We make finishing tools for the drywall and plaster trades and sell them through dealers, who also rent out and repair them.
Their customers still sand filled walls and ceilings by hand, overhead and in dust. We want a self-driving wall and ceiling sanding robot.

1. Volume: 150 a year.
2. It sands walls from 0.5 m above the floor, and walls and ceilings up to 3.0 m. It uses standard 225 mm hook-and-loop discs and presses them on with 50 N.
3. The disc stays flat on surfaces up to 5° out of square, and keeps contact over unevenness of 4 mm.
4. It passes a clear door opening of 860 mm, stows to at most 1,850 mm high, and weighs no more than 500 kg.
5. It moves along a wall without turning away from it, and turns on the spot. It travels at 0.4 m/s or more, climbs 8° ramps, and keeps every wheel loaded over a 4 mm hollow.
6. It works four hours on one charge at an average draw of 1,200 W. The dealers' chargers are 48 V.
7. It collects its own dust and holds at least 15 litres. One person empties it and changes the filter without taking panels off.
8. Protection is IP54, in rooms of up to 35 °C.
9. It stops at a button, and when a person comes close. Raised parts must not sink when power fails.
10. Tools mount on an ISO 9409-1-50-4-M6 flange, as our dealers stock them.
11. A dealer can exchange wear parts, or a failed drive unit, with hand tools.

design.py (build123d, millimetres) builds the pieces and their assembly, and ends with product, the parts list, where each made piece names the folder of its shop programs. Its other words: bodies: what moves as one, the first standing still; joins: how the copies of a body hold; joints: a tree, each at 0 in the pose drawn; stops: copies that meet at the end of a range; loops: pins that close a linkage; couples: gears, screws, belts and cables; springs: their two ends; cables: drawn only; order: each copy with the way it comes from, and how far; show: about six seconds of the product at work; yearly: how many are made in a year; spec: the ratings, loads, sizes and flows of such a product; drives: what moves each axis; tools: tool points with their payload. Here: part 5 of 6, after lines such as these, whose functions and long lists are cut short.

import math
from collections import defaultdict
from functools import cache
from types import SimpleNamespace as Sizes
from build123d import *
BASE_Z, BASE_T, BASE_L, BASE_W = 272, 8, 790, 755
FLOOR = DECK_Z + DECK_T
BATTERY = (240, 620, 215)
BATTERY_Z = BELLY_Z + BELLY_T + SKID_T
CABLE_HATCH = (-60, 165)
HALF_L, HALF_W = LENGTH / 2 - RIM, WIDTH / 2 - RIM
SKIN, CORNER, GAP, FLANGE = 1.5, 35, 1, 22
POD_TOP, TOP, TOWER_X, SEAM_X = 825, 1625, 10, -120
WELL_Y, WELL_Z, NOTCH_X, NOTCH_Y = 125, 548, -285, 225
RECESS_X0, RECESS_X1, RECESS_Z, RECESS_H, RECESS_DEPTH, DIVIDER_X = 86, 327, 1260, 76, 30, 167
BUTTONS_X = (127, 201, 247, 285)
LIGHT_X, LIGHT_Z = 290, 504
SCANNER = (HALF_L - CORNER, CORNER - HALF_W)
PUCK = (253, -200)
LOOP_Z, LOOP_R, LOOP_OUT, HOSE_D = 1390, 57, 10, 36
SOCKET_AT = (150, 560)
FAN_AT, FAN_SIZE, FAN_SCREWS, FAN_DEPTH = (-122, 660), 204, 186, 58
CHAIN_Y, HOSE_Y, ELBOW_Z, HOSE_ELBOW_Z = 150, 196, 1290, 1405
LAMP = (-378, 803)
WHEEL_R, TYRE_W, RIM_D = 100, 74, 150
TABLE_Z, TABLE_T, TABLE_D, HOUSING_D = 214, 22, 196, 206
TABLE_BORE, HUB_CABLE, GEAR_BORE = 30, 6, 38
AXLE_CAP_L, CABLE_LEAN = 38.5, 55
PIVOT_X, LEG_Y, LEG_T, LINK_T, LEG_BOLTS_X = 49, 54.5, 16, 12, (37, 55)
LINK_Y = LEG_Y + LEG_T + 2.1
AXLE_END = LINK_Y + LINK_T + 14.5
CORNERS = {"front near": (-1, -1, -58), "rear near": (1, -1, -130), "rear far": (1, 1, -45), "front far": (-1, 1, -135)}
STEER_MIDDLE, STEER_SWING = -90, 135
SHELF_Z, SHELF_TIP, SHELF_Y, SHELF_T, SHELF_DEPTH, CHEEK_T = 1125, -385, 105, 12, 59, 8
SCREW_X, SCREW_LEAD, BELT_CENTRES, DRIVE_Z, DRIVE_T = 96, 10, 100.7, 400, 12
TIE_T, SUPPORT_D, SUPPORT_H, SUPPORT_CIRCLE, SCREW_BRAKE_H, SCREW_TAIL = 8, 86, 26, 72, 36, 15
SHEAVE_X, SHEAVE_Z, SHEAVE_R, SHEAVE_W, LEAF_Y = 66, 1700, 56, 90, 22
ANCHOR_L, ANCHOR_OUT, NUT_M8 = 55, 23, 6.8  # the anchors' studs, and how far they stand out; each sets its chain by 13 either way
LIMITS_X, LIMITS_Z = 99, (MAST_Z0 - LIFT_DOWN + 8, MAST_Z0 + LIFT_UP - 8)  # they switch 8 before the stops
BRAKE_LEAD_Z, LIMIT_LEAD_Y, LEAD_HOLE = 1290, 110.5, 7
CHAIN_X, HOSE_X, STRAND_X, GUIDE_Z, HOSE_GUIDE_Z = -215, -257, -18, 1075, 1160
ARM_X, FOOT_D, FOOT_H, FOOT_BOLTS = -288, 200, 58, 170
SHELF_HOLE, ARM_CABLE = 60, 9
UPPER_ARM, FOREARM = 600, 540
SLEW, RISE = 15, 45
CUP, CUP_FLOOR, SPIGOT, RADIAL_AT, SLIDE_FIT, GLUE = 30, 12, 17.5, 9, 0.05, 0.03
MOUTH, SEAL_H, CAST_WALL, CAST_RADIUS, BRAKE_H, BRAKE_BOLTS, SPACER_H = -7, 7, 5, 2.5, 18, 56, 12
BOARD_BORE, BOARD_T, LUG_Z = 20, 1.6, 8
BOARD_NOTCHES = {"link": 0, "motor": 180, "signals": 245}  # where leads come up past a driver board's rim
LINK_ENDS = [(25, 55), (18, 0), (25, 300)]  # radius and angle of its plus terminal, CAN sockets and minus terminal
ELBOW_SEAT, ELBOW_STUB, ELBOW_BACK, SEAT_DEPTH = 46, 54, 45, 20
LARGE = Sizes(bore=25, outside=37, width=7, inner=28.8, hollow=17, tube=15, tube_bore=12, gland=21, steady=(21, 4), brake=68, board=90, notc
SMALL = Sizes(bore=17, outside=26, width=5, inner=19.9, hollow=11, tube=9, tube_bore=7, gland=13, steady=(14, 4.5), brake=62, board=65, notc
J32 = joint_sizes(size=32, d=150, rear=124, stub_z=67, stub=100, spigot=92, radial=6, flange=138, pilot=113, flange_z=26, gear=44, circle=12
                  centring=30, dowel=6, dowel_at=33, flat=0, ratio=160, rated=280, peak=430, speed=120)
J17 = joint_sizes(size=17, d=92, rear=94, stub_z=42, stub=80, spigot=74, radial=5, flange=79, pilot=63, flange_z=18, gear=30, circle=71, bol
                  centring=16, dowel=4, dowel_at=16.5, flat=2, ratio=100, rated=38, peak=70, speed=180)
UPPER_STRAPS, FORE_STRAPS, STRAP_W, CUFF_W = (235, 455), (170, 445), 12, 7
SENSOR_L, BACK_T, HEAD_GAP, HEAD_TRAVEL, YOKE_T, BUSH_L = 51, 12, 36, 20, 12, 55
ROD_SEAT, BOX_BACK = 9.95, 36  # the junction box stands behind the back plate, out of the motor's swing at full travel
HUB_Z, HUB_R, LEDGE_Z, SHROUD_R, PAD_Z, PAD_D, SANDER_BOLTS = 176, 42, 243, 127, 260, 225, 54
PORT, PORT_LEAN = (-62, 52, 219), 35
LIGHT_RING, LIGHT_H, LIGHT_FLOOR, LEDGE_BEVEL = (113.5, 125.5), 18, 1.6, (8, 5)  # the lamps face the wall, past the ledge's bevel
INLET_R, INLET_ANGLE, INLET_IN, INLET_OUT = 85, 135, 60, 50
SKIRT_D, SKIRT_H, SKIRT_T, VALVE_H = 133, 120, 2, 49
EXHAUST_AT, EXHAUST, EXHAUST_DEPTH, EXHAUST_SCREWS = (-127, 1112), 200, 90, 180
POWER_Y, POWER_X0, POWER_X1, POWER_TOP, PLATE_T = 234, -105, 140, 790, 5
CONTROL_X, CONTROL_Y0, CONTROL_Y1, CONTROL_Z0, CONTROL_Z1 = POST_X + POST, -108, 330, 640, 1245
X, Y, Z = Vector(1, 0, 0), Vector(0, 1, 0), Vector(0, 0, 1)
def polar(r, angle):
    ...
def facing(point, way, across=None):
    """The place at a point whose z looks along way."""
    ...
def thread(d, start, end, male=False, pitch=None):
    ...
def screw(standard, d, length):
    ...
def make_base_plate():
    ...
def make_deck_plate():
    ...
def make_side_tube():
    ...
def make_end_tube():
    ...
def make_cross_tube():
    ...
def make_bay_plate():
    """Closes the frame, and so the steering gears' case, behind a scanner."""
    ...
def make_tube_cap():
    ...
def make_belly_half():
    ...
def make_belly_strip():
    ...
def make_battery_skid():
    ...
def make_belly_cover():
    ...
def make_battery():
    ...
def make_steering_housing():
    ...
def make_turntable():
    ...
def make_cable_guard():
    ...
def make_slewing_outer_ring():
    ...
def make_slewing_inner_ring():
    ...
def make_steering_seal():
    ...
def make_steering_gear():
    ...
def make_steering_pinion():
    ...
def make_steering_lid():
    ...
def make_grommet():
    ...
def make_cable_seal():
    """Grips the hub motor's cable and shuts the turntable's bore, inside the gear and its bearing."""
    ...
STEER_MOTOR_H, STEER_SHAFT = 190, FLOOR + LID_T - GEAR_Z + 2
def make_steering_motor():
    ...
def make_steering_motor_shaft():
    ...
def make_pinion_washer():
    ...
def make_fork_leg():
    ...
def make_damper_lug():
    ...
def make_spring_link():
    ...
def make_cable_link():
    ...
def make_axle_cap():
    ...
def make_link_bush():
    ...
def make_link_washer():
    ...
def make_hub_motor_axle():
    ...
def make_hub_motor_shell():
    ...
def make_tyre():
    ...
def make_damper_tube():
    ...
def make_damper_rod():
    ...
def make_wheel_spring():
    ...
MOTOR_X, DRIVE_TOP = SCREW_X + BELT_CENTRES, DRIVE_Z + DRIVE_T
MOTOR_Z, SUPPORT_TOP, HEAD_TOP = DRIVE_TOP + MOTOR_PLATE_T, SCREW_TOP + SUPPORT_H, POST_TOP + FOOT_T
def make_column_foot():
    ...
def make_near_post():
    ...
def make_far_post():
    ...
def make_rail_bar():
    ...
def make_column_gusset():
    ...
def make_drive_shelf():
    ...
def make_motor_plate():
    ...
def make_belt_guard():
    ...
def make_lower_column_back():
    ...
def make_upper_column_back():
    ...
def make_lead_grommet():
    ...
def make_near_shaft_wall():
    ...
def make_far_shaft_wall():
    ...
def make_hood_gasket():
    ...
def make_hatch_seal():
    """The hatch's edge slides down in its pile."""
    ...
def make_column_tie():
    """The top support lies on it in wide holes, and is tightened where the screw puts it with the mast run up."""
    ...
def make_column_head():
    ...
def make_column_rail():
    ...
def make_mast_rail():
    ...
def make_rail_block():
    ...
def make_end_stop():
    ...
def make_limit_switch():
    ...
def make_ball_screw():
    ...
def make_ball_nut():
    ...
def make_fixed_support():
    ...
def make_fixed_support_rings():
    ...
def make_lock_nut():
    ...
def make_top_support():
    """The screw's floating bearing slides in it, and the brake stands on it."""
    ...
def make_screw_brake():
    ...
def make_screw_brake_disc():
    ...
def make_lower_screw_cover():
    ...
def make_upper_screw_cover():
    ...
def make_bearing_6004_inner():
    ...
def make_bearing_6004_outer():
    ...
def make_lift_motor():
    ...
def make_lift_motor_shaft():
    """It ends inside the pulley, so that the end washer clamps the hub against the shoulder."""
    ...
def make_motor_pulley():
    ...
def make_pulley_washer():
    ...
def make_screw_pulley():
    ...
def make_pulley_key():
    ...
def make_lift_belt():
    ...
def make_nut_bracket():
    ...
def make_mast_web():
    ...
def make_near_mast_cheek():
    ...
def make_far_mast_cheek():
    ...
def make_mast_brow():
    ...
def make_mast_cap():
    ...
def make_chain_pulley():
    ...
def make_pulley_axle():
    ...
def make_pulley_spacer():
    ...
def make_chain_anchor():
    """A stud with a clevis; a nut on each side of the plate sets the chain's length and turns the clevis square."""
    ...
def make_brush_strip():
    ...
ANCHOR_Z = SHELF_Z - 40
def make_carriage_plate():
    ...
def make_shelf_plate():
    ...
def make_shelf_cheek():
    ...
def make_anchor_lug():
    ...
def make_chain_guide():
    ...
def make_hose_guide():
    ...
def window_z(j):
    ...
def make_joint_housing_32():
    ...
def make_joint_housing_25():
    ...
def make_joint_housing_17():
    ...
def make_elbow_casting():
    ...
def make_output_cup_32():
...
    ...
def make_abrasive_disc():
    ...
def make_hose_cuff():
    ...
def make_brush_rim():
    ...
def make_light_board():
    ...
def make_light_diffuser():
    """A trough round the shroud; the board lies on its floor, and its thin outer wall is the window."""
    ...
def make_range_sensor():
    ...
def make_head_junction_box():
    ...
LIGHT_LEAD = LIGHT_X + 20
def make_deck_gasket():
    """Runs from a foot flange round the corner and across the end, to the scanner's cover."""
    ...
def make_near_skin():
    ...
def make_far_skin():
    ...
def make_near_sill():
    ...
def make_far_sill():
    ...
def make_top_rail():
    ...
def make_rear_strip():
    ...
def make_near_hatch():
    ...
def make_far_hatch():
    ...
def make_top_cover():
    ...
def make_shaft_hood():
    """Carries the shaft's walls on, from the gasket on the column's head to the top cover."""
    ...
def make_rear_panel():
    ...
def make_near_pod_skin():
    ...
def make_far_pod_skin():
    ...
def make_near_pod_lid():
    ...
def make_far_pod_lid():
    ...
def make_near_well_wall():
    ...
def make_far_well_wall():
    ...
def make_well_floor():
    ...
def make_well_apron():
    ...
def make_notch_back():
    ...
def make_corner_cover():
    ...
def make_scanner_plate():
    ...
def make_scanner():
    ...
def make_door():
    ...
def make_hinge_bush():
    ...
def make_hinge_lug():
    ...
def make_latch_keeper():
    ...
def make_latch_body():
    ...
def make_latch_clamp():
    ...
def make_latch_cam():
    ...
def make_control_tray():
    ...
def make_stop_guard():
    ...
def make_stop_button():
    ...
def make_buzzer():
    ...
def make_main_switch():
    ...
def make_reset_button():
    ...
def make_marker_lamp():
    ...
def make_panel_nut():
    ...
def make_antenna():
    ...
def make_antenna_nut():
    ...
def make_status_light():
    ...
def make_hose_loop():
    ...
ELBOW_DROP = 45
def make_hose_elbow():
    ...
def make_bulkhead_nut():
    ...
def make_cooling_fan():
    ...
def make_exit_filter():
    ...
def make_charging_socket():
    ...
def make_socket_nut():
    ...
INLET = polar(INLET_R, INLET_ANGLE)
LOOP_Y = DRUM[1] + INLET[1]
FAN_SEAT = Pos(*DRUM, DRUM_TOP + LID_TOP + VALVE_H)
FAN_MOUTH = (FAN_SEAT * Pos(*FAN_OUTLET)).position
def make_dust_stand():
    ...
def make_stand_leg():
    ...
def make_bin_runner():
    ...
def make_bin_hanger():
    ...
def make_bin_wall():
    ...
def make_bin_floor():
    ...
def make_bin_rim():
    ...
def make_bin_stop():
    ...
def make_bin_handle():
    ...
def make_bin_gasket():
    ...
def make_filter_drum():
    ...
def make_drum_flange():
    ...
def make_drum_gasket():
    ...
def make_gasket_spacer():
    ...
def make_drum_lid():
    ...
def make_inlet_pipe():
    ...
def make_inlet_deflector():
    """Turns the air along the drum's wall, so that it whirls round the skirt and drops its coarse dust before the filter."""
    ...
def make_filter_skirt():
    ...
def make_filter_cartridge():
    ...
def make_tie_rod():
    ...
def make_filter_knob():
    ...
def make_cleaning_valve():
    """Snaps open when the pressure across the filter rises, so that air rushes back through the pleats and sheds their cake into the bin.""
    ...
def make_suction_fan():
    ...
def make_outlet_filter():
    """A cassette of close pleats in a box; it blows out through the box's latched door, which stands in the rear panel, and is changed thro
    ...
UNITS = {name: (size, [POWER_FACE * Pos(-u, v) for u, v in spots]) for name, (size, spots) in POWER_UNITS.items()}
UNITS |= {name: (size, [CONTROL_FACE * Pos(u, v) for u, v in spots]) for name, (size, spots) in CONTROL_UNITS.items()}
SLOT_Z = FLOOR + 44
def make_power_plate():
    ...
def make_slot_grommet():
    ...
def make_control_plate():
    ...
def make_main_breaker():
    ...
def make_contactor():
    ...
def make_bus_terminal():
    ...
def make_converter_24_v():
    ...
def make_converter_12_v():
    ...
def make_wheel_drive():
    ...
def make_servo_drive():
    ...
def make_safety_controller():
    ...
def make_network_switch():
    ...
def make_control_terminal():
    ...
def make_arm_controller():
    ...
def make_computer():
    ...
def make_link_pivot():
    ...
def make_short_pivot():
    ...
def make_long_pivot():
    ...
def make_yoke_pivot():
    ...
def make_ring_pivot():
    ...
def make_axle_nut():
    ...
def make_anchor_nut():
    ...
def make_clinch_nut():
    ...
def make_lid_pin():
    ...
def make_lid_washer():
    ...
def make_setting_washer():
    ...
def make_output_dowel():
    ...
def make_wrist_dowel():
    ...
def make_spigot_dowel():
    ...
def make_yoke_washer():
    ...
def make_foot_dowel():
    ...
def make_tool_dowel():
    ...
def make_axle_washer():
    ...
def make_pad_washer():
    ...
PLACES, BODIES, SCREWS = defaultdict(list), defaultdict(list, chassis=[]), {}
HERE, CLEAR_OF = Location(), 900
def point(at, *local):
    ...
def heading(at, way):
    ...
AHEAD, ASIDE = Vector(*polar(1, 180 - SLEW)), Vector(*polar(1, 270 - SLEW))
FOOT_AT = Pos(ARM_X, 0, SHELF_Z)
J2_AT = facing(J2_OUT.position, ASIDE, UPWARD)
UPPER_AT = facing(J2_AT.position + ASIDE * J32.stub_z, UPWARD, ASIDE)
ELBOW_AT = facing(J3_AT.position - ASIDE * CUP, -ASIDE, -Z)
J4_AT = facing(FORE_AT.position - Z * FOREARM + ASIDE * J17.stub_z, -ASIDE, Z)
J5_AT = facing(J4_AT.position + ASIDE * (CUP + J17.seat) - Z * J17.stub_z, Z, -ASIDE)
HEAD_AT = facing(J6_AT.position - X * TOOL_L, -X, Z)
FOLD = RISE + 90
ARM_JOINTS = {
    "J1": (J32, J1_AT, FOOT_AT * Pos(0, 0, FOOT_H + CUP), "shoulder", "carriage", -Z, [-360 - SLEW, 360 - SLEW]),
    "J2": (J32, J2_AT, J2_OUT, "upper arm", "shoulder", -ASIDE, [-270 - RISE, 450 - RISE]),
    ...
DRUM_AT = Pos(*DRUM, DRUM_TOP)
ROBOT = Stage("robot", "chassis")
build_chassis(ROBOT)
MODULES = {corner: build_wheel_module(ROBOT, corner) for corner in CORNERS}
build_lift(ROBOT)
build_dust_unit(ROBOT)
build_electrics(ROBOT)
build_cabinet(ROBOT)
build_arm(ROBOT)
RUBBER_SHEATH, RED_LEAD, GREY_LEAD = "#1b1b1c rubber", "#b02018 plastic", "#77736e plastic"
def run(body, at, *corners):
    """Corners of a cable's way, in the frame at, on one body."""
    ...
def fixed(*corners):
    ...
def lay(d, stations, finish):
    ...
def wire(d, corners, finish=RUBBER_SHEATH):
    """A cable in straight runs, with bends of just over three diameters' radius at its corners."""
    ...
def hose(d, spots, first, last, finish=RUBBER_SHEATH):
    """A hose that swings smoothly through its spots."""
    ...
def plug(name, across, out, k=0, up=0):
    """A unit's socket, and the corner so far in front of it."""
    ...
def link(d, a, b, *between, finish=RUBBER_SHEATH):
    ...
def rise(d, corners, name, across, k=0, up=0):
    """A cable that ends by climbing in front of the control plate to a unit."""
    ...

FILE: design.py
def wire_supply():
    top, y = BATTERY_Z + BATTERY[2], CABLE_HATCH[1] - 60
    post = lambda dx: (CABLE_HATCH[0] + dx, y, top + 12)
    under_plate = lambda dx, out: fixed(post(dx), (CABLE_HATCH[0] + dx, y, SLOT_Z), (CABLE_HATCH[0] + dx, out, SLOT_Z))
    link(8, under_plate(0, 336), plug("Main breaker", 8, 27), finish=RED_LEAD)
    link(8, under_plate(-25, 330), plug("Bus terminal", 92, 51), (-85, 330, 500))
    link(8, plug("Main breaker", -8, 27), plug("Contactor", 11, 27), finish=RED_LEAD)
    link(5, plug("Main breaker", -8, 18, up=9), plug("Bus terminal", 77, 48), finish=RED_LEAD)
    link(4, plug("Contactor", 0, 42, 0, -8), plug("Contactor", 8, 42, 1, -8))
    link(4, plug("Wheel drive", -26, 45), plug("Servo drive", -12, 30))
    link(8, plug("Contactor", -11, 27), plug("Contactor", 11, 27, 1), finish=RED_LEAD)
    link(8, plug("Contactor", -11, 27, 1), plug("Bus terminal", 5, 57), finish=RED_LEAD)
    link(5, plug("Bus terminal", 60, 28), plug("Converter 24 V", 0, 18))
    link(5, plug("Bus terminal", 30, 20), plug("Converter 12 V", 20, 20))
    link(10, plug("Bus terminal", -90, 33), plug("Wheel drive", 28, 58, 3), (250, 312, 575))
    link(10, plug("Bus terminal", -70, 46), plug("Servo drive", 25, 63, 1), (270, 325, 575), (270, 300, 815), (270, 65, 815))
    link(10, plug("Bus terminal", -50, 59), plug("Arm controller", 60, 43), (290, 338, 575), (290, 320, 1010), (290, 80, 1010))
    for k in range(3):
        link(7, plug("Wheel drive", 26, 23, k), plug("Wheel drive", -26, 23, k + 1))
    link(7, plug("Servo drive", 22, 23), plug("Servo drive", -23, 23, 1))
    link(5, plug("Converter 24 V", -30, 57), plug("Control terminal", 12, 41, up=9), (240, 346, 710), (240, 346, 914))
    link(4, plug("Network switch", -22, 35), plug("Safety controller", 38, 15))
    link(5, plug("Converter 12 V", -20, 59), plug("Computer", 55, 21), (230, 338, 722), (230, 338, 1112))
    link(10, fixed((HALF_L - 40, *SOCKET_AT), (HALF_L - 95, *SOCKET_AT)), fixed(post(25), (CABLE_HATCH[0] + 25, y, 480)), (220, 190, 480), (20, 190, 480))
    rise(4, fixed((-18, y, top), (-18, y, 365), (-18, 172, 365), (300, 160, 365), (305, 172, 620), (305, 215, 700)), "Computer", -20)
    link(4, plug("Computer", 20, 18), plug("Network switch", -5, 18))
    link(4, plug("Computer", -60, 48), plug("Arm controller", 100, 18))
    link(4, plug("Computer", 0, 40), plug("Wheel drive", 18, 65, 3, 8), (257, 235, 960))
    link(4, plug("Safety controller", 26, 75), plug("Contactor", 0, 30, 1, -8), (312, 176, 800), (312, 300, 620), (170, 339, 447))


TERMINAL_WAYS = [(across, up) for across in (-12, -4, 4, 12) for up in (-9, -3, 3)]


def wire_controls():
    """24 V for the logic and the brakes of every drive, ahead of the contactors, and two channels of safe torque off to each."""
    stopped = [("Wheel drive", -16, k) for k in range(4)] + [("Servo drive", -12, k) for k in range(2)] + [("Arm controller", 35, 0)]
    for n, (name, across, k) in enumerate(stopped + [("Safety controller", 32, 0), ("Network switch", 20, 0)]):
        way, up = TERMINAL_WAYS[n]
        rise(3, plug("Control terminal", way, 70 + 3.5 * n, up=up), name, across, k, 8)
    for n, (name, across, k) in enumerate(stopped):
        rise(3, plug("Safety controller", 5 * n - 38, 25 + 3.5 * n, up=-8), name, across, k, -8)


def wire_wheels():
    for k, corner in enumerate(("rear near", "front near", "front far", "rear far")):
        (module, motor), (sx, sy, _), y = MODULES[corner], CORNERS[corner], UNITS["Wheel drive"][1][k].position.Y
        out, (aside, up), socket = AXLE_END + 18.6, polar(45, CABLE_LEAN), (motor * Pos(-35, 0, 150)).position
        hub = run(f"{corner} swing", module, (0, -AXLE_END, WHEEL_R), (0, -out, WHEEL_R), (aside, -out, WHEEL_R + up))
        hub += run(f"{corner} steering", module, (0, -92, TABLE_Z + 6), (0, 0, TABLE_Z + 6), (0, 0, BASE_Z))
        for start, z, side in ((hub + run("chassis", module, (0, 0, 405)), 405, -7), (fixed(socket, (socket.X, socket.Y, 420)), 420, 7)):
            lane = 140 + 8 * sy
            way = [(244, -215, z), (244, -112, z), (322, -100, z)] if corner == "rear near" else [(255, 310, z), (322, 290, z)] if corner == "rear far" else [(-170, sy * 235, z), (-170, lane, z), (322, lane, z)]
            x = 322 + 10 * (side > 0)
            rise(HUB_CABLE, start + fixed(*way[:-1], (x, *way[-1][1:]), (x, way[-1][1], 480), (x, y + side, 670)), "Wheel drive", side, k)


def wire_cabinet():
    for s, name, ports in ((-1, "Safety controller", ((-38, 0), (15, 0))), (1, "Network switch", ((-14, 7), (-14, -7)))):  # a scanner's supply and field outputs, and its Ethernet
        rear, front, lane = (SCANNER[0] + 3 * s, SCANNER[1]), (-SCANNER[0], 3 * s - SCANNER[1]), UNITS[name][1][0].position.Y
        rise(5, fixed((*rear, FLOOR), (*rear, 800), (345, -250, 850 + 3 * s), (345, lane + ports[0][0], 850 + 3 * s)), name, ports[0][0], up=ports[0][1])
        z = 440 + 3 * s
        rise(5, fixed((*front, FLOOR), (*front, z), (-190, front[1], z), (-190, 165, z), (345, 165, z)), name, ports[1][0], up=ports[1][1])
    for k, (x, depth) in enumerate(zip(BUTTONS_X, (50, 40, 55, 40))):
        y, lane = -230 - 7 * k, 120 + 7 * k
        lead = fixed((x, RECESS_DEPTH + depth - HALF_W, RECESS_Z), (x, y, RECESS_Z), (325 + 5 * k, y, RECESS_Z), (325 + 5 * k, lane, RECESS_Z - 60))
        if k == 2:  # the main switch
            link(5, lead, plug("Bus terminal", -25, 69), (335, 300, 900), (305, 348, 575))
        else:
            rise(4, lead, "Safety controller", lane - 150, up=6)
    for side, lane in ((-1, 148), (1, 156)):
        rise(3, fixed((LIGHT_LEAD, side * HALF_W, LIGHT_Z), (LIGHT_LEAD, side * 352, LIGHT_Z), (352, side * 300, 780), (352, lane, 780)), "Safety controller", lane - 150, up=-6)
    rise(3, fixed((LAMP[0], WELL_Y + 40, LAMP[1]), (LAMP[0], 185, LAMP[1]), (LAMP[0], 185, 450), (-340, 150, 450), (339, 150, 450), (339, 172, 620)), "Safety controller", 22, up=-6)
    x, y = LIMITS_X + 6, LIMIT_LEAD_Y
    rise(3, fixed((x, y, LIMITS_Z[0]), (282, y, LIMITS_Z[0]), (282, -15, 650), (282, -15, 800)), "Servo drive", 12, up=-6)
    rise(3, fixed((x, y, LIMITS_Z[1]), (x + 31, y, LIMITS_Z[1]), (x + 31, y, 630), (288, y, 630), (288, 15, 690), (288, 15, 790)), "Servo drive", 12, up=6)
    rise(8, fixed((MOTOR_X + 46, 0, MOTOR_Z + 155), (MOTOR_X + 46, 0, 780)), "Servo drive", 0)
    rise(3, fixed((SCREW_X + 30, 0, SUPPORT_TOP + SCREW_BRAKE_H), (SCREW_X + 30, 0, BRAKE_LEAD_Z), (200, 0, BRAKE_LEAD_Z), (262, 40, BRAKE_LEAD_Z), (262, 158, 1200)), "Safety controller", 8)
    fan, valve = (FAN_SEAT * Pos(0, 0, 78)).position, (FAN_SEAT * Pos(0, 0, -VALVE_H / 2)).position
    link(6, plug("Servo drive", -24, 55), fixed(fan + X * 45, (262, fan.Y, fan.Z)), (262, -115, fan.Z))
    rise(3, fixed(valve + X * 65, (285, valve.Y, valve.Z), (285, -130, 985), (285, 122, 985)), "Safety controller", -28)
    rise(3, fixed((HALF_L - SKIN - FAN_DEPTH, *FAN_AT), (305, *FAN_AT), (305, -95, 830)), "Control terminal", TERMINAL_WAYS[9][0], up=TERMINAL_WAYS[9][1])
    rise(5, fixed((*PUCK, TOP - 16), (*PUCK, 1540), (330, 258, 1540)), "Network switch", 8)


def wire_joint(name):
    """A joint's three motor leads, and its brake and encoder leads; each comes up through a notch to the top of the board."""
    j, at, _, housed, *_ = ARM_JOINTS[name]
    s, way, (reach, angle) = j.shaft, lambda *corners: run(housed, at, *corners), j.shaft.bridge
    lane, over = j.can / 2 - j.flat + s.lead / 2 + 0.1, j.board + LUG_Z
    rim = max(lane, s.board / 2 - 2.5)
    for k in (-1, 0, 1):
        y = k * (s.lead + 0.1)
        if s is LARGE:
            ends = [(reach + 11 + 3 * k, 7 - k * s.phases), (reach, -k * s.phases)][k < 0:]
        else:
            ends = [(reach + k * s.phases, 16)]
        lugs = run(housed, at * Rot(Z=angle), *[(u, v, over) for u, v in ends])
        wire(s.lead, way((-j.stator / 2, y, j.leads - 2.5), (-lane, y, j.leads + 1.5), (-lane, y, j.brake_z), (-rim, y, j.board - 6), (-rim, y, over)) + lugs, RED_LEAD)
    for r, turn, z, socket in ((29, 255, 0, 258), (26, 236, 5, 228)):
        notch = polar(s.board / 2 - 2.5, (2 * BOARD_NOTCHES["signals"] + turn) / 3)
        wire(1.5, way((*polar(r, turn), j.brake_z + BRAKE_H + z), (*notch, j.board - 3), (*notch, j.board + 6), (*polar(23, socket), j.board + 5)), GREY_LEAD)


def link_ends(name, k, d):
    """The corners of one core of the arm's line, from a joint's board outward: by the stub's window, and by the hollow shaft."""
    j, at, out, housed, driven, _, _ = ARM_JOINTS[name]
    way, over, y = lambda *corners: run(housed, at, *corners), j.board + LUG_Z, (1 - k) * (d + 0.1)
    end, bore = (*polar(*LINK_ENDS[k]), over), polar(1.1 * d, LINK_ENDS[k][1])
    if j is J17:
        down = [(29.6, y, over), (29.6, y, j.rear - 2), (37.6, y, window_z(j) + 3)]
    else:
        down = [(27, y, over)] * (k != 1) + [(j.can / 2 + (6 if j is J32 else 3.1), y, z) for z in (over, window_z(j) + 6)]  # between the DC link's cans
    return way(end, *down, (j.seat + 11, y, j.stub_z)), way(end, (*bore, over)) + run(driven, at, (*bore, -CUP_FLOOR - 7))


def wire_arm():
    for name in ARM_JOINTS:
        wire_joint(name)
    # Into the drag chain: the sander's cable, the arm's line, the head's EtherCAT line and the head's 24 V
    for d, name, (across, up), k, lane in ((8, "Servo drive", (0, 0), 1, -4.7), (ARM_CABLE, "Arm controller", (80, 0), 0, 4), (4, "Arm controller", (70, 0), 0, -11), (4, "Control terminal", TERMINAL_WAYS[10], 0, 11)):
        y = CHAIN_Y + lane
        tower = fixed((300, y, 1256), (110, y, 1256), (60, y, ELBOW_Z), (STRAND_X, y, ELBOW_Z), (STRAND_X, y, ELBOW_Z - ELBOW_DROP))
        wire(d, plug(name, across, 300 - CONTROL_X - PLATE_T - UNITS[name][0][2], k, up) + tower)
    wire(ARM_CABLE, run("carriage", HERE, (CHAIN_X - 20, CHAIN_Y, GUIDE_Z), (CHAIN_X - 20, CHAIN_Y, GUIDE_Z - 29), (ARM_X, 0, GUIDE_Z - 29), (ARM_X, 0, SHELF_Z + 20)))
    for k, finish in enumerate((RED_LEAD, GREY_LEAD, RUBBER_SHEATH)):  # plus, CAN pair and minus, loose so that they twist
        window, tube = (lambda name, s, end=end: link_ends(name, k, s.core)[end] for end in (0, 1))
        wire(LARGE.core, run("carriage", FOOT_AT, (*polar(2, 120 * k), 20)) + tube("J1", LARGE)[::-1], finish)
        wire(LARGE.core, window("J1", LARGE)[:-1] + tube("J2", LARGE)[::-1], finish)
        wire(LARGE.core, window("J2", LARGE) + window("J3", LARGE)[::-1], finish)
        wire(SMALL.core, tube("J3", SMALL) + run("forearm", ELBOW_AT, (0, 3 * (1 - k), ELBOW_SEAT)) + window("J4", SMALL)[::-1], finish)
        for a, b in (("J4", "J5"), ("J5", "J6")):
            wire(SMALL.core, tube(a, SMALL) + window(b, SMALL)[-2::-1], finish)


BOX_Z = SENSOR_L + BACK_T / 2 - BOX_BACK

def wire_head():
    low, side = -BACK_X - 18, lambda body, *corners: run(body, HEAD_AT, *corners)
    wire(8, side("flange", (low, -40, BOX_Z + 30), (low, -72, BOX_Z + 30)) + side("shroud", (-100, -72, 150), (-100, -25, 150)), GREY_LEAD)
    wire(3, side("shroud", (-sum(LIGHT_RING) / 2, 0, LEDGE_Z - LIGHT_H + LIGHT_FLOOR), (-sum(LIGHT_RING) / 2, 0, 205), (-135, -25, 175)) + side("flange", (-135, -20, BOX_Z + 24), (-BACK_X - 36, -20, BOX_Z + 24)), GREY_LEAD)
    for y in RANGER_Y:
        lane, z = math.copysign(56, y), BOX_Z + 10
        wire(3, side("flange", (83, y, SENSOR_L - 6), (83, y, z), (70, lane, z), (low, lane, z), (low, math.copysign(40, y), z)), GREY_LEAD)
    wire(3, side("flange", (-39, 0, -13), (-62, 0, -13), (low, 0, 5), (low, 0, BOX_Z)), GREY_LEAD)
    wire(3, side("flange", (*polar(36, 160), 5), (low, 12, 5), (low, 12, BOX_Z)), GREY_LEAD)  # 24 V and signals of the force sensor


CHAIN_BOTTOM, HOSE_BOTTOM = 790, 885


def hanging_loop(d, x, y, bottom, guide, elbow):
    """The loop between the carriage's guide and the tower's elbow; its foot rises with the mast, and both ends stay above its bend."""
    r = (STRAND_X - x) / 2
    lay(d, [("carriage", (x, y, guide), -Z), ("mast", (x, y, bottom + r), -Z), ("mast", (x + r, y, bottom), X), ("mast", (STRAND_X, y, bottom + r), Z), ("chassis", (STRAND_X, y, elbow - ELBOW_DROP), Z)], RUBBER_SHEATH)


def hang_hoses():
    world = lambda body, *spots: run(body, HERE, *spots)
    strapped = lambda k: run("upper arm", UPPER_AT, *[(*UPPER_HOSES[k][:2], z) for z in (UPPER_STRAPS[1], sum(UPPER_STRAPS) / 2, UPPER_STRAPS[0])])
    port = HEAD_AT * facing(PORT, PORT_WAY)
    hose(HOSE_D, run("shroud", port, (0, 0, PORT_L)) + world("flange", (-897, 79, 850)) + world("forearm", (-760, 169, 818), (-651, 207, 890), (-619, 216, 1040), (-644, 194, 1191), (-731, 178, 1377), (-812, 228, 1611), (-764, 151, 1769))
         + world("upper arm", (-685, 40, 1783)) + strapped(0) + world("shoulder", (-338, -100, 1450), (-231, 9, 1419)) + world("carriage", (-223, 139, 1350), (HOSE_X, HOSE_Y, HOSE_GUIDE_Z)), heading(port, Z), -Z)
    hose(CONDUIT_D, run("flange", HEAD_AT, (-BACK_X - 36, 0, BOX_Z + 28)) + world("flange", (-880, -35, 862)) + world("forearm", (-770, 40, 838), (-672, 130, 890), (-647, 202, 1042), (-693, 185, 1183), (-693, 130, 1385), (-738, 161, 1598), (-759, 111, 1754))
         + world("upper arm", (-714, -1, 1795), (-658, -89, 1745)) + strapped(1) + world("shoulder", (-369, -128, 1429), (-339, -98, 1418), (-266, 38, 1412)) + world("carriage", (-251, 111, 1358), (CHAIN_X, CHAIN_Y, 1180), (CHAIN_X, CHAIN_Y, GUIDE_Z)), (0.35, 0, -1), -Z)
    hose(24, run("second wrist", HERE, (-826, -6, 985), (-790, 60, 880)) + world("forearm", (-735, 165, 812), (-640, 225, 870), (-612, 245, 1010), (-645, 225, 1190), (-690, 140, 1390)), (0.3, 0.3, -1), (-0.2, -0.3, 1))
    tie = facing((-646, 215, 881), (0.55, 0.2, 0.8))  # a cable tie gathers the loop under the wrist
    lay(5, [("forearm", point(tie, *polar(33, a), 0), heading(tie, polar(1, a + 90))) for a in range(0, 361, 90)], RUBBER_SHEATH)
    for k in range(3):
        hose(4, world("carriage", (-190, 25 + 8 * k, SHELF_Z), (-150 + 9 * k, 30 + 10 * k, 1200), (-178 + 3 * k, 55 + 8 * k, 1262), (-218, 105, 1320)), (0.5, 0, 1), (-0.5, 0.4, 1))
    hanging_loop(HOSE_D, HOSE_X, HOSE_Y, HOSE_BOTTOM, HOSE_GUIDE_Z, HOSE_ELBOW_Z)
    hanging_loop(30, CHAIN_X, CHAIN_Y, CHAIN_BOTTOM, GUIDE_Z, ELBOW_Z)  # the drag chain, drawn round
    inlet, upper, lower = (DRUM_AT * Pos(*INLET, INLET_OUT)).position, LOOP_Z + LOOP_R, LOOP_Z - LOOP_R
    wire(HOSE_D, fixed((TOWER_X + 20, HOSE_Y, HOSE_ELBOW_Z), (255, HOSE_Y, HOSE_ELBOW_Z), (255, LOOP_Y, upper), (HALF_L - 25, LOOP_Y, upper)))
    wire(HOSE_D, fixed((HALF_L - 25, LOOP_Y, lower), (inlet.X, LOOP_Y, lower), inlet))
    wire(HOSE_D, fixed(FAN_MOUTH, (HALF_L - SKIN - EXHAUST_DEPTH - HOSE_CUFF_L, FAN_MOUTH.Y, FAN_MOUTH.Z)))
    for y in (-LEAF_Y, LEAF_Y):
        front, back = SHEAVE_X - SHEAVE_R, SHEAVE_X + SHEAVE_R
        lay(10, [("carriage", (front, y, ANCHOR_Z + ANCHOR_OUT + 22), Z), ("mast", (front, y, SHEAVE_Z), Z), ("mast", (SHEAVE_X, y, SHEAVE_Z + SHEAVE_R), X), ("mast", (back, y, SHEAVE_Z), -Z), ("chassis", (back, y, HEAD_TOP + ANCHOR_OUT + 22), -Z)], "blackened steel")


wire_supply()
wire_controls()
wire_wheels()
wire_cabinet()
wire_arm()
wire_head()
hang_hoses()


def stroke(sideways, up):
    wrist = Vector(J5_AT.position.X - ARM_X, J5_AT.position.Y + sideways)
    aside = Vector(J5_AT.position.X - ARM_X, J5_AT.position.Y).dot(ASIDE)
    ahead, high = math.sqrt(wrist.length ** 2 - aside ** 2), J4_AT.position.Z - J2_AT.position.Z + up
    slew = math.degrees(math.atan2(wrist.Y, -wrist.X) + math.atan2(aside, ahead)) - SLEW
    span = math.hypot(ahead, high)
    corner = lambda a, b, c: math.degrees(math.acos((a * a + b * b - c * c) / (2 * a * b)))
    rise = math.degrees(math.atan2(high, ahead)) + corner(UPPER_ARM, span, FOREARM) - RISE
    fold = FOLD - 180 + corner(UPPER_ARM, FOREARM, span)
    return {name: round(v, 1) for name, v in {"J1": slew, "J2": rise, "J3": fold, "J4": -rise - fold, "J5": slew}.items()}


def sanding_show():
    show = [{"move": {f"{c} steering": STEER_MIDDLE - a for c, (_, _, a) in CORNERS.items()}, "seconds": 0.8}, {"move": {f"{c} wheel": 90 for c in CORNERS}, "seconds": 0.5}, {"light": True, "seconds": 0.2}]
    strips = [(0, 150, 100, 0), (0, 350, 220, 0), (0, 550, 340, 0), (-180, 550, 340, 25), (-360, 550, 340, 50), (-360, 300, 200, 50), (-360, 50, 50, 50), (-360, -150, -60, 50), (-180, -150, -60, 25), (0, 0, 0, 0)]
    for k, (sideways, up, lift, roll) in enumerate(strips):
        show.append({"move": {**stroke(sideways, up), "J6": roll, "lift": lift, "disc": 720 * (k + 1)}, "seconds": 0.7, "steady": True})
    return show


def copies(name, piece):
    return [place * piece for place in PLACES[name]]


if __name__ == "__main__":
    assembly = Compound(children=[
        *copies("Base plate", make_base_plate()),  # Base plate
        *copies("Deck plate", make_deck_plate()),  # Deck plate
        *copies("Side tube", make_side_tube()),  # Side tube
        *copies("End tube", make_end_tube()),  # End tube
        *copies("Cross tube", make_cross_tube()),  # Cross tube
        *copies("Bay plate", make_bay_plate()),  # Bay plate
        *copies("Tube cap", make_tube_cap()),  # Tube cap
        *copies("Belly half", make_belly_half()),  # Belly half
        *copies("Belly strip", make_belly_strip()),  # Belly strip
        *copies("Battery skid", make_battery_skid()),  # Battery skid
        *copies("Belly cover", make_belly_cover()),  # Belly cover
        *copies("Battery", make_battery()),  # Battery
        *copies("Steering housing", make_steering_housing()),  # Steering housing
        *copies("Turntable", make_turntable()),  # Turntable
        *copies("Cable guard", make_cable_guard()),  # Cable guard
        *copies("Slewing outer ring", make_slewing_outer_ring()),  # Slewing outer ring
        *copies("Slewing inner ring", make_slewing_inner_ring()),  # Slewing inner ring
        *copies("Steering seal", make_steering_seal()),  # Steering seal
        *copies("Steering gear", make_steering_gear()),  # Steering gear
        *copies("Steering pinion", make_steering_pinion()),  # Steering pinion
        *copies("Steering lid", make_steering_lid()),  # Steering lid
        *copies("Grommet", make_grommet()),  # Grommet
        *copies("Cable seal", make_cable_seal()),  # Cable seal
        *copies("Steering motor", make_steering_motor()),  # Steering motor
        *copies("Steering motor shaft", make_steering_motor_shaft()),  # Steering motor shaft
        *copies("Pinion washer", make_pinion_washer()),  # Pinion washer
        *copies("Fork leg", make_fork_leg()),  # Fork leg
        *copies("Damper lug", make_damper_lug()),  # Damper lug
        *copies("Spring link", make_spring_link()),  # Spring link
        *copies("Cable link", make_cable_link()),  # Cable link
        *copies("Axle cap", make_axle_cap()),  # Axle cap
        *copies("Link bush", make_link_bush()),  # Link bush
        *copies("Link washer", make_link_washer()),  # Link washer
        *copies("Hub motor axle", make_hub_motor_axle()),  # Hub motor axle
        *copies("Hub motor shell", make_hub_motor_shell()),  # Hub motor shell
        *copies("Tyre", make_tyre()),  # Tyre
        *copies("Damper tube", make_damper_tube()),  # Damper tube
        *copies("Damper rod", make_damper_rod()),  # Damper rod
        *copies("Wheel spring", make_wheel_spring()),  # Wheel spring
        *copies("Column foot", make_column_foot()),  # Column foot
        *copies("Near post", make_near_post()),  # Near post
        *copies("Far post", make_far_post()),  # Far post
        *copies("Rail bar", make_rail_bar()),  # Rail bar
        *copies("Column gusset", make_column_gusset()),  # Column gusset
        *copies("Drive shelf", make_drive_shelf()),  # Drive shelf
        *copies("Motor plate", make_motor_plate()),  # Motor plate
        *copies("Belt guard", make_belt_guard()),  # Belt guard
        *copies("Lower column back", make_lower_column_back()),  # Lower column back
        *copies("Upper column back", make_upper_column_back()),  # Upper column back
        *copies("Lead grommet", make_lead_grommet()),  # Lead grommet
        *copies("Near shaft wall", make_near_shaft_wall()),  # Near shaft wall
        *copies("Far shaft wall", make_far_shaft_wall()),  # Far shaft wall
        *copies("Column tie", make_column_tie()),  # Column tie
        *copies("Column head", make_column_head()),  # Column head
        *copies("Hood gasket", make_hood_gasket()),  # Hood gasket
        *copies("Hatch seal", make_hatch_seal()),  # Hatch seal
        *copies("Column rail", make_column_rail()),  # Column rail
        *copies("Mast rail", make_mast_rail()),  # Mast rail
        *copies("Rail block", make_rail_block()),  # Rail block
        *copies("End stop", make_end_stop()),  # End stop
        *copies("Limit switch", make_limit_switch()),  # Limit switch
        *copies("Ball screw", make_ball_screw()),  # Ball screw
        *copies("Ball nut", make_ball_nut()),  # Ball nut
        *copies("Fixed support", make_fixed_support()),  # Fixed support
        *copies("Fixed support rings", make_fixed_support_rings()),  # Fixed support rings
        *copies("Lock nut", make_lock_nut()),  # Lock nut
        *copies("Top support", make_top_support()),  # Top support
        *copies("Screw brake", make_screw_brake()),  # Screw brake
        *copies("Screw brake disc", make_screw_brake_disc()),  # Screw brake disc
        *copies("Lower screw cover", make_lower_screw_cover()),  # Lower screw cover
        *copies("Upper screw cover", make_upper_screw_cover()),  # Upper screw cover
        *copies("Bearing 6004 inner", make_bearing_6004_inner()),  # Bearing 6004 inner
        *copies("Bearing 6004 outer", make_bearing_6004_outer()),  # Bearing 6004 outer
        *copies("Lift motor", make_lift_motor()),  # Lift motor
        *copies("Lift motor shaft", make_lift_motor_shaft()),  # Lift motor shaft
        *copies("Motor pulley", make_motor_pulley()),  # Motor pulley
        *copies("Pulley washer", make_pulley_washer()),  # Pulley washer
        *copies("Screw pulley", make_screw_pulley()),  # Screw pulley
        *copies("Pulley key", make_pulley_key()),  # Pulley key
        *copies("Lift belt", make_lift_belt()),  # Lift belt
        *copies("Nut bracket", make_nut_bracket()),  # Nut bracket
        *copies("Mast web", make_mast_web()),  # Mast web
        *copies("Near mast cheek", make_near_mast_cheek()),  # Near mast cheek
        *copies("Far mast cheek", make_far_mast_cheek()),  # Far mast cheek
        *copies("Mast brow", make_mast_brow()),  # Mast brow
        *copies("Mast cap", make_mast_cap()),  # Mast cap
        *copies("Brush strip", make_brush_strip()),  # Brush strip
        *copies("Chain pulley", make_chain_pulley()),  # Chain pulley
        *copies("Pulley axle", make_pulley_axle()),  # Pulley axle
        *copies("Pulley spacer", make_pulley_spacer()),  # Pulley spacer
        *copies("Chain anchor", make_chain_anchor()),  # Chain anchor
        *copies("Carriage plate", make_carriage_plate()),  # Carriage plate
        *copies("Shelf plate", make_shelf_plate()),  # Shelf plate
        *copies("Shelf cheek", make_shelf_cheek()),  # Shelf cheek
        *copies("Anchor lug", make_anchor_lug()),  # Anchor lug
        *copies("Chain guide", make_chain_guide()),  # Chain guide
        *copies("Hose guide", make_hose_guide()),  # Hose guide
        *copies("Joint housing 32", make_joint_housing_32()),  # Joint housing 32
        *copies("Joint housing 25", make_joint_housing_25()),  # Joint housing 25
        *copies("Joint housing 17", make_joint_housing_17()),  # Joint housing 17
        *copies("Elbow casting", make_elbow_casting()),  # Elbow casting
        *copies("Output cup 32", make_output_cup_32()),  # Output cup 32
        *copies("Output cup 25", make_output_cup_25()),  # Output cup 25
        *copies("Output cup 17", make_output_cup_17()),  # Output cup 17
        *copies("Tool flange", make_tool_flange()),  # Tool flange
        *copies("Flange lamp", make_flange_lamp()),  # Flange lamp
        *copies("Cable tube 32", make_cable_tube_32()),  # Cable tube 32
        *copies("Cable tube 25", make_cable_tube_25()),  # Cable tube 25
        *copies("Cable tube 17", make_cable_tube_17()),  # Cable tube 17
        *copies("Motor can 32", make_motor_can_32()),  # Motor can 32
        *copies("Motor can 25", make_motor_can_25()),  # Motor can 25
        *copies("Motor can 17", make_motor_can_17()),  # Motor can 17
        *copies("End plate 32", make_end_plate_32()),  # End plate 32
        *copies("End plate 25", make_end_plate_25()),  # End plate 25
        *copies("End plate 17", make_end_plate_17()),  # End plate 17
        *copies("Rotor shaft 32", make_rotor_shaft_32()),  # Rotor shaft 32
        *copies("Rotor shaft 25", make_rotor_shaft_25()),  # Rotor shaft 25
        *copies("Rotor shaft 17", make_rotor_shaft_17()),  # Rotor shaft 17
        *copies("Joint cap 32", make_joint_cap_32()),  # Joint cap 32
        *copies("Joint cap 25", make_joint_cap_25()),  # Joint cap 25
        *copies("Joint cap 17", make_joint_cap_17()),  # Joint cap 17
        *copies("Reducer body 32", make_reducer_body_32()),  # Reducer body 32
        *copies("Reducer body 25", make_reducer_body_25()),  # Reducer body 25
        *copies("Reducer body 17", make_reducer_body_17()),  # Reducer body 17
        *copies("Reducer output 32", make_reducer_output_32()),  # Reducer output 32
        *copies("Reducer output 25", make_reducer_output_25()),  # Reducer output 25
        *copies("Reducer output 17", make_reducer_output_17()),  # Reducer output 17
        *copies("Wave generator 32", make_wave_generator_32()),  # Wave generator 32
        *copies("Wave generator 25", make_wave_generator_25()),  # Wave generator 25
        *copies("Wave generator 17", make_wave_generator_17()),  # Wave generator 17
        *copies("Stator 32", make_stator_32()),  # Stator 32
        *copies("Stator 25", make_stator_25()),  # Stator 25
        *copies("Stator 17", make_stator_17()),  # Stator 17
        *copies("Rotor 32", make_rotor_32()),  # Rotor 32
        *copies("Rotor 25", make_rotor_25()),  # Rotor 25
        *copies("Rotor 17", make_rotor_17()),  # Rotor 17
        *copies("Bearing 6805 inner", make_bearing_6805_inner()),  # Bearing 6805 inner
        *copies("Bearing 6805 outer", make_bearing_6805_outer()),  # Bearing 6805 outer
        *copies("Bearing 6803 inner", make_bearing_6803_inner()),  # Bearing 6803 inner
        *copies("Bearing 6803 outer", make_bearing_6803_outer()),  # Bearing 6803 outer
        *copies("Bearing 6702 inner", make_bearing_6702_inner()),  # Bearing 6702 inner
        *copies("Bearing 6702 outer", make_bearing_6702_outer()),  # Bearing 6702 outer
        *copies("Bearing 679 inner", make_bearing_679_inner()),  # Bearing 679 inner
        *copies("Bearing 679 outer", make_bearing_679_outer()),  # Bearing 679 outer
        *copies("Large tube seal", make_large_tube_seal()),  # Large tube seal
        *copies("Small tube seal", make_small_tube_seal()),  # Small tube seal
        *copies("Large wave spring", make_large_wave_spring()),  # Large wave spring
        *copies("Small wave spring", make_small_wave_spring()),  # Small wave spring
        *copies("Large brake", make_large_brake()),  # Large brake
        *copies("Large brake disc", make_large_brake_disc()),  # Large brake disc
        *copies("Elbow brake", make_elbow_brake()),  # Elbow brake
        *copies("Elbow brake disc", make_elbow_brake_disc()),  # Elbow brake disc
        *copies("Small brake", make_small_brake()),  # Small brake
        *copies("Small brake disc", make_small_brake_disc()),  # Small brake disc
        *copies("Large encoder reader", make_large_encoder_reader()),  # Large encoder reader
        *copies("Small encoder reader", make_small_encoder_reader()),  # Small encoder reader
        *copies("Large motor ring", make_large_motor_ring()),  # Large motor ring
        *copies("Small motor ring", make_small_motor_ring()),  # Small motor ring
        *copies("Large output ring", make_large_output_ring()),  # Large output ring
        *copies("Small output ring", make_small_output_ring()),  # Small output ring
        *copies("Joint seal 32", make_joint_seal_32()),  # Joint seal 32
        *copies("Joint seal 25", make_joint_seal_25()),  # Joint seal 25
        *copies("Joint seal 17", make_joint_seal_17()),  # Joint seal 17
        *copies("Cap ring 32", make_cap_ring_32()),  # Cap ring 32
        *copies("Cap ring 25", make_cap_ring_25()),  # Cap ring 25
        *copies("Cap ring 17", make_cap_ring_17()),  # Cap ring 17
        *copies("Board spacer", make_board_spacer()),  # Board spacer
        *copies("Driver board", make_driver_board()),  # Driver board
        *copies("Large driver board", make_large_driver_board()),  # Large driver board
        *copies("Arm foot", make_arm_foot()),  # Arm foot
        *copies("Foot seal", make_foot_seal()),  # Foot seal
        *copies("Upper arm tube", make_upper_arm_tube()),  # Upper arm tube
        *copies("Forearm tube", make_forearm_tube()),  # Forearm tube
        *copies("Base hood", make_base_hood()),  # Base hood
        *copies("Base hood back", make_base_hood_back()),  # Base hood back
        *copies("Shoulder hood", make_shoulder_hood()),  # Shoulder hood
        *copies("Shoulder hood back", make_shoulder_hood_back()),  # Shoulder hood back
        *copies("Elbow hood", make_elbow_hood()),  # Elbow hood
        *copies("Elbow hood back", make_elbow_hood_back()),  # Elbow hood back
        *copies("Forearm hood", make_forearm_hood()),  # Forearm hood
        *copies("Forearm hood back", make_forearm_hood_back()),  # Forearm hood back
        *copies("First wrist hood", make_first_wrist_hood()),  # First wrist hood
        *copies("First wrist hood back", make_first_wrist_hood_back()),  # First wrist hood back
        *copies("Second wrist hood", make_second_wrist_hood()),  # Second wrist hood
        *copies("Second wrist hood back", make_second_wrist_hood_back()),  # Second wrist hood back
        *copies("Third wrist hood", make_third_wrist_hood()),  # Third wrist hood
        *copies("Third wrist hood back", make_third_wrist_hood_back()),  # Third wrist hood back
        *copies("Upper arm sleeve", make_upper_arm_sleeve()),  # Upper arm sleeve
        *copies("Forearm sleeve", make_forearm_sleeve()),  # Forearm sleeve
        *copies("Base cuff", make_base_cuff()),  # Base cuff
        *copies("Wrist cuff", make_wrist_cuff()),  # Wrist cuff
        *copies("Hose strap", make_hose_strap()),  # Hose strap
        *copies("Sleeve strap", make_sleeve_strap()),  # Sleeve strap
        *copies("Force sensor", make_force_sensor()),  # Force sensor
        *copies("Back plate", make_back_plate()),  # Back plate
        *copies("Guide bush", make_guide_bush()),  # Guide bush
        *copies("Travel stop", make_travel_stop()),  # Travel stop
        *copies("Head spring", make_head_spring()),  # Head spring
        *copies("Yoke plate", make_yoke_plate()),  # Yoke plate
        *copies("Yoke arm", make_yoke_arm()),  # Yoke arm
        *copies("Gimbal ring", make_gimbal_ring()),  # Gimbal ring
        *copies("Stop pin", make_stop_pin()),  # Stop pin
        *copies("Pivot insert", make_pivot_insert()),  # Pivot insert
        *copies("Shroud", make_shroud()),  # Shroud
        *copies("Compression limiter", make_compression_limiter()),  # Compression limiter
        *copies("Sander motor", make_sander_motor()),  # Sander motor
        *copies("Sander spindle", make_sander_spindle()),  # Sander spindle
        *copies("Backing pad", make_backing_pad()),  # Backing pad
        *copies("Abrasive disc", make_abrasive_disc()),  # Abrasive disc
        *copies("Hose cuff", make_hose_cuff()),  # Hose cuff
        *copies("Brush rim", make_brush_rim()),  # Brush rim
        *copies("Light board", make_light_board()),  # Light board
        *copies("Light diffuser", make_light_diffuser()),  # Light diffuser
        *copies("Range sensor", make_range_sensor()),  # Range sensor
        *copies("Head junction box", make_head_junction_box()),  # Head junction box
        *copies("Near skin", make_near_skin()),  # Near skin
        *copies("Far skin", make_far_skin()),  # Far skin
        *copies("Near sill", make_near_sill()),  # Near sill
        *copies("Far sill", make_far_sill()),  # Far sill
        *copies("Top rail", make_top_rail()),  # Top rail
        *copies("Rear strip", make_rear_strip()),  # Rear strip
        *copies("Near hatch", make_near_hatch()),  # Near hatch
        *copies("Far hatch", make_far_hatch()),  # Far hatch
        *copies("Top cover", make_top_cover()),  # Top cover
        *copies("Shaft hood", make_shaft_hood()),  # Shaft hood
        *copies("Rear panel", make_rear_panel()),  # Rear panel
        *copies("Deck gasket", make_deck_gasket()),  # Deck gasket
        *copies("Near pod skin", make_near_pod_skin()),  # Near pod skin
        *copies("Far pod skin", make_far_pod_skin()),  # Far pod skin
        *copies("Near pod lid", make_near_pod_lid()),  # Near pod lid
        *copies("Far pod lid", make_far_pod_lid()),  # Far pod lid
        *copies("Near well wall", make_near_well_wall()),  # Near well wall
        *copies("Far well wall", make_far_well_wall()),  # Far well wall
        *copies("Well floor", make_well_floor()),  # Well floor
        *copies("Well apron", make_well_apron()),  # Well apron
        *copies("Notch back", make_notch_back()),  # Notch back
        *copies("Corner cover", make_corner_cover()),  # Corner cover
        *copies("Scanner plate", make_scanner_plate()),  # Scanner plate
        *copies("Scanner", make_scanner()),  # Scanner
        *copies("Door", make_door()),  # Door
        *copies("Hinge bush", make_hinge_bush()),  # Hinge bush
        *copies("Hinge lug", make_hinge_lug()),  # Hinge lug
        *copies("Latch keeper", make_latch_keeper()),  # Latch keeper
        *copies("Latch body", make_latch_body()),  # Latch body
        *copies("Latch clamp", make_latch_clamp()),  # Latch clamp
        *copies("Latch cam", make_latch_cam()),  # Latch cam
        *copies("Control tray", make_control_tray()),  # Control tray
        *copies("Stop guard", make_stop_guard()),  # Stop guard
        *copies("Stop button", make_stop_button()),  # Stop button
        *copies("Buzzer", make_buzzer()),  # Buzzer
        *copies("Main switch", make_main_switch()),  # Main switch
        *copies("Reset button", make_reset_button()),  # Reset button
        *copies("Marker lamp", make_marker_lamp()),  # Marker lamp
        *copies("Panel nut", make_panel_nut()),  # Panel nut
        *copies("Antenna", make_antenna()),  # Antenna
        *copies("Antenna nut", make_antenna_nut()),  # Antenna nut
        *copies("Status light", make_status_light()),  # Status light
        *copies("Hose loop", make_hose_loop()),  # Hose loop
        *copies("Hose elbow", make_hose_elbow()),  # Hose elbow
        *copies("Bulkhead nut", make_bulkhead_nut()),  # Bulkhead nut
        *copies("Cooling fan", make_cooling_fan()),  # Cooling fan
        *copies("Exit filter", make_exit_filter()),  # Exit filter
        *copies("Charging socket", make_charging_socket()),  # Charging socket
        *copies("Socket nut", make_socket_nut()),  # Socket nut
        *copies("Dust stand", make_dust_stand()),  # Dust stand
        *copies("Stand leg", make_stand_leg()),  # Stand leg
        *copies("Bin runner", make_bin_runner()),  # Bin runner
        *copies("Bin hanger", make_bin_hanger()),  # Bin hanger
        *copies("Bin wall", make_bin_wall()),  # Bin wall
        *copies("Bin floor", make_bin_floor()),  # Bin floor
        *copies("Bin rim", make_bin_rim()),  # Bin rim
        *copies("Bin stop", make_bin_stop()),  # Bin stop
        *copies("Bin handle", make_bin_handle()),  # Bin handle
        *copies("Bin gasket", make_bin_gasket()),  # Bin gasket
        *copies("Filter drum", make_filter_drum()),  # Filter drum
        *copies("Drum flange", make_drum_flange()),  # Drum flange
        *copies("Drum gasket", make_drum_gasket()),  # Drum gasket
        *copies("Gasket spacer", make_gasket_spacer()),  # Gasket spacer
        *copies("Drum lid", make_drum_lid()),  # Drum lid
        *copies("Inlet pipe", make_inlet_pipe()),  # Inlet pipe
        *copies("Inlet deflector", make_inlet_deflector()),  # Inlet deflector
        *copies("Filter skirt", make_filter_skirt()),  # Filter skirt
        *copies("Filter cartridge", make_filter_cartridge()),  # Filter cartridge
        *copies("Tie rod", make_tie_rod()),  # Tie rod
        *copies("Filter knob", make_filter_knob()),  # Filter knob
        *copies("Cleaning valve", make_cleaning_valve()),  # Cleaning valve
        *copies("Suction fan", make_suction_fan()),  # Suction fan
        *copies("Outlet filter", make_outlet_filter()),  # Outlet filter
        *copies("Power plate", make_power_plate()),  # Power plate
        *copies("Slot grommet", make_slot_grommet()),  # Slot grommet
        *copies("Control plate", make_control_plate()),  # Control plate
        *copies("Main breaker", make_main_breaker()),  # Main breaker
        *copies("Contactor", make_contactor()),  # Contactor
        *copies("Bus terminal", make_bus_terminal()),  # Bus terminal
        *copies("Converter 24 V", make_converter_24_v()),  # Converter 24 V
        *copies("Converter 12 V", make_converter_12_v()),  # Converter 12 V

        *copies("Wheel drive", make_wheel_drive()),  # Wheel drive
        *copies("Servo drive", make_servo_drive()),  # Servo drive
        *copies("Safety controller", make_safety_controller()),  # Safety controller
        *copies("Network switch", make_network_switch()),  # Network switch
        *copies("Control terminal", make_control_terminal()),  # Control terminal
        *copies("Arm controller", make_arm_controller()),  # Arm controller
        *copies("Computer", make_computer()),  # Computer
        *copies("Link pivot", make_link_pivot()),  # Link pivot
        *copies("Short pivot", make_short_pivot()),  # Short pivot
        *copies("Long pivot", make_long_pivot()),  # Long pivot
        *copies("Yoke pivot", make_yoke_pivot()),  # Yoke pivot
        *copies("Ring pivot", make_ring_pivot()),  # Ring pivot
        *copies("Guide rod", make_guide_rod()),  # Guide rod
        *copies("Rod washer", make_rod_washer()),  # Rod washer
        *copies("Axle nut", make_axle_nut()),  # Axle nut
        *copies("Anchor nut", make_anchor_nut()),  # Anchor nut
        *copies("Clinch nut", make_clinch_nut()),  # Clinch nut
        *copies("Lid pin", make_lid_pin()),  # Lid pin
        *copies("Lid washer", make_lid_washer()),  # Lid washer
        *copies("Setting washer", make_setting_washer()),  # Setting washer
        *copies("Output dowel", make_output_dowel()),  # Output dowel
        *copies("Wrist dowel", make_wrist_dowel()),  # Wrist dowel
        *copies("Spigot dowel", make_spigot_dowel()),  # Spigot dowel
        *copies("Yoke washer", make_yoke_washer()),  # Yoke washer
        *copies("Foot dowel", make_foot_dowel()),  # Foot dowel
        *copies("Tool dowel", make_tool_dowel()),  # Tool dowel
        *copies("Axle washer", make_axle_washer()),  # Axle washer
        *copies("Pad washer", make_pad_washer()),  # Pad washer
        *copies("Button screw M4x6", screw("ISO7380", 4, 6)),  # Button screw M4x6
        *copies("Button screw M4x8", screw("ISO7380", 4, 8)),  # Button screw M4x8
        *copies("Button screw M4x10", screw("ISO7380", 4, 10)),  # Button screw M4x10
        *copies("Button screw M5x8", screw("ISO7380", 5, 8)),  # Button screw M5x8
        *copies("Button screw M5x12", screw("ISO7380", 5, 12)),  # Button screw M5x12
        *copies("Button screw M6x12", screw("ISO7380", 6, 12)),  # Button screw M6x12
        *copies("Button screw M6x16", screw("ISO7380", 6, 16)),  # Button screw M6x16
        *copies("Button screw M8x16", screw("ISO7380", 8, 16)),  # Button screw M8x16
        *copies("Cap screw M3x6", screw("ISO4762", 3, 6)),  # Cap screw M3x6
        *copies("Cap screw M3x8", screw("ISO4762", 3, 8)),  # Cap screw M3x8
        *copies("Cap screw M3x10", screw("ISO4762", 3, 10)),  # Cap screw M3x10
        *copies("Cap screw M3x12", screw("ISO4762", 3, 12)),  # Cap screw M3x12
        *copies("Cap screw M3x14", screw("ISO4762", 3, 14)),  # Cap screw M3x14
        *copies("Cap screw M3x20", screw("ISO4762", 3, 20)),  # Cap screw M3x20
        *copies("Cap screw M3x25", screw("ISO4762", 3, 25)),  # Cap screw M3x25
        *copies("Cap screw M4x6", screw("ISO4762", 4, 6)),  # Cap screw M4x6
        *copies("Cap screw M4x10", screw("ISO4762", 4, 10)),  # Cap screw M4x10
        *copies("Cap screw M4x12", screw("ISO4762", 4, 12)),  # Cap screw M4x12
        *copies("Cap screw M4x20", screw("ISO4762", 4, 20)),  # Cap screw M4x20
        *copies("Cap screw M4x25", screw("ISO4762", 4, 25)),  # Cap screw M4x25
        *copies("Cap screw M4x45", screw("ISO4762", 4, 45)),  # Cap screw M4x45
        *copies("Cap screw M5x10", screw("ISO4762", 5, 10)),  # Cap screw M5x10
        *copies("Cap screw M5x12", screw("ISO4762", 5, 12)),  # Cap screw M5x12
        *copies("Cap screw M5x14", screw("ISO4762", 5, 14)),  # Cap screw M5x14
        *copies("Cap screw M5x20", screw("ISO4762", 5, 20)),  # Cap screw M5x20
        *copies("Cap screw M5x28", screw("ISO4762", 5, 28)),  # Cap screw M5x28
        *copies("Cap screw M5x30", screw("ISO4762", 5, 30)),  # Cap screw M5x30
        *copies("Cap screw M5x60", screw("ISO4762", 5, 60)),  # Cap screw M5x60
        *copies("Cap screw M6x10", screw("ISO4762", 6, 10)),  # Cap screw M6x10
        *copies("Cap screw M6x12", screw("ISO4762", 6, 12)),  # Cap screw M6x12
        *copies("Cap screw M6x16", screw("ISO4762", 6, 16)),  # Cap screw M6x16
        *copies("Cap screw M6x18", screw("ISO4762", 6, 18)),  # Cap screw M6x18
        *copies("Cap screw M6x20", screw("ISO4762", 6, 20)),  # Cap screw M6x20
        *copies("Cap screw M6x22", screw("ISO4762", 6, 22)),  # Cap screw M6x22
        *copies("Cap screw M6x25", screw("ISO4762", 6, 25)),  # Cap screw M6x25
        *copies("Cap screw M6x30", screw("ISO4762", 6, 30)),  # Cap screw M6x30
        *copies("Cap screw M6x35", screw("ISO4762", 6, 35)),  # Cap screw M6x35
        *copies("Cap screw M8x20", screw("ISO4762", 8, 20)),  # Cap screw M8x20
        *copies("Cap screw M8x22", screw("ISO4762", 8, 22)),  # Cap screw M8x22
        *copies("Cap screw M8x25", screw("ISO4762", 8, 25)),  # Cap screw M8x25
        *copies("Cap screw M8x35", screw("ISO4762", 8, 35)),  # Cap screw M8x35
        *copies("Cap screw M10x25", screw("ISO4762", 10, 25)),  # Cap screw M10x25
        *copies("Countersunk screw M6x16", screw("ISO10642", 6, 16)),  # Countersunk screw M6x16
        *copies("Set screw M5x6", screw("ISO4026", 5, 6)),  # Set screw M5x6
        *copies("Set screw M5x8", screw("ISO4026", 5, 8)),  # Set screw M5x8
    ])

A356 = "aluminium A356"
ABS = "ABS"
AL = "aluminium 6061-T6"
AL_SHEET = "aluminium 5052-H32"
C45 = "steel C45"
DC01 = "steel DC01"
FABRIC = "fabric"
FOAM = "foam"
FR4 = "FR4"
PA12 = "PA12"
RUBBER = "rubber EPDM"
S235 = "mild steel S235"
S355 = "structural steel S355"
SHAFTING = "hardened shaft steel"
SPRING = "spring steel"
STAINLESS = "stainless steel 304"
ORANGE, CLOTH_ORANGE, BLACK, DARK, GREY = "#c8401e paint", "#dc4c1c plastic", "#262626 paint", "#23282c paint", "#a2a4a1 paint"


def made(folder, material, finish, **more):
    return {"folder": folder, "material": material, "finish": finish, **more}


def bought(what, finish, grams, **more):
    return {"bought": what, "finish": finish, "grams": grams, **more}


product = {
    "name": "Wall and ceiling sanding robot",
    "yearly": 150,
    "pieces": {
        "Base plate": made("base_plate", S235, BLACK),
        "Deck plate": made("deck_plate", S235, BLACK),
        "Side tube": made("side_tube", S235, BLACK),
        "End tube": made("end_tube", S235, BLACK),
        "Cross tube": made("cross_tube", S235, BLACK),
        "Bay plate": made("bay_plate", S235, BLACK),
        "Tube cap": made("tube_cap", S235, BLACK),
        "Belly half": made("belly_half", S235, BLACK),
        "Belly strip": made("belly_strip", S235, BLACK),
        "Battery skid": made("battery_skid", S235, BLACK),
        "Belly cover": made("belly_cover", S235, BLACK),
        "Battery": bought("LiFePO4 battery pack 48 V 125 Ah with management board, protection and thermistor", "#2b3a55 paint", 56000),
        "Steering housing": made("steering_housing", AL, GREY),
        "Turntable": made("turntable", AL, GREY),
        "Cable guard": made("cable_guard", S235, GREY),
        "Slewing outer ring": bought("crossed-roller bearing 70 x 100 x 13", "steel", 200),
        "Slewing inner ring": bought("crossed-roller bearing 70 x 100 x 13", "steel", 150),
        "Steering seal": bought("rotary shaft seal 78 x 92 x 7 NBR", "black rubber", 20, material="rubber NBR"),
        "Steering gear": made("steering_gear", C45, "blackened steel"),
        "Steering pinion": made("steering_pinion", C45, "blackened steel"),
        "Steering lid": made("steering_lid", S235, "zinc steel"),
        "Grommet": bought("split membrane grommet for a 20 hole and a cable of 6", "black rubber", 3, material="rubber EPDM"),
        "Cable seal": bought("split sealing plug IP66 for a 30 bore and a cable of 6", "black rubber", 15, material="rubber EPDM"),
        "Steering motor": bought("servo gearmotor 48 V 200 W, planetary gearbox 32:1, absolute encoder", "black paint", 2300),
        "Steering motor shaft": bought("servo gearmotor 48 V 200 W, planetary gearbox 32:1, absolute encoder", "steel", 110, threads=[thread(5, (0, 0, -STEER_SHAFT), (0, 0, 12 - STEER_SHAFT))]),
        "Pinion washer": bought("large washer ISO 7093 M5 x 20", "zinc steel", 4),
        "Fork leg": made("fork_leg", S235, GREY),
        "Damper lug": made("damper_lug", S235, GREY),
        "Spring link": made("spring_link", S355, GREY),
        "Cable link": made("cable_link", S355, GREY),
        "Axle cap": made("axle_cap", ABS, "#a9aba8 plastic"),
        "Link bush": bought("sintered bronze bush 12 x 16 x 12", "bronze", 8),
        "Link washer": bought("sintered bronze thrust washer 12 x 22 x 2", "bronze", 4),
        "Hub motor axle": bought("geared hub servo motor 48 V 400 W with brake and encoder", "steel", 700, threads=[thread(12, (0, 0, s * (LINK_Y + LINK_T)), (0, 0, s * AXLE_END), True) for s in (1, -1)]),
        "Hub motor shell": bought("geared hub servo motor 48 V 400 W with brake and encoder", "#9a9c9a paint", 4300),
        "Tyre": bought("solid rubber tyre 200 x 74 with block tread", "#6f7274 rubber", 1100, material="rubber NR"),
        "Damper tube": bought("coil-over damper 123 long, spring 44 N/mm, preload 520 N", GREY, 130),
        "Damper rod": bought("coil-over damper 123 long, spring 44 N/mm, preload 520 N", GREY, 70),
        "Wheel spring": bought("coil-over damper 123 long, spring 44 N/mm, preload 520 N", "#a9aba8 paint", 130),
        "Column foot": made("column_foot", S235, DARK),
        "Near post": made("near_post", S235, DARK),
        "Far post": made("far_post", S235, DARK),
        "Rail bar": made("rail_bar", S235, DARK),
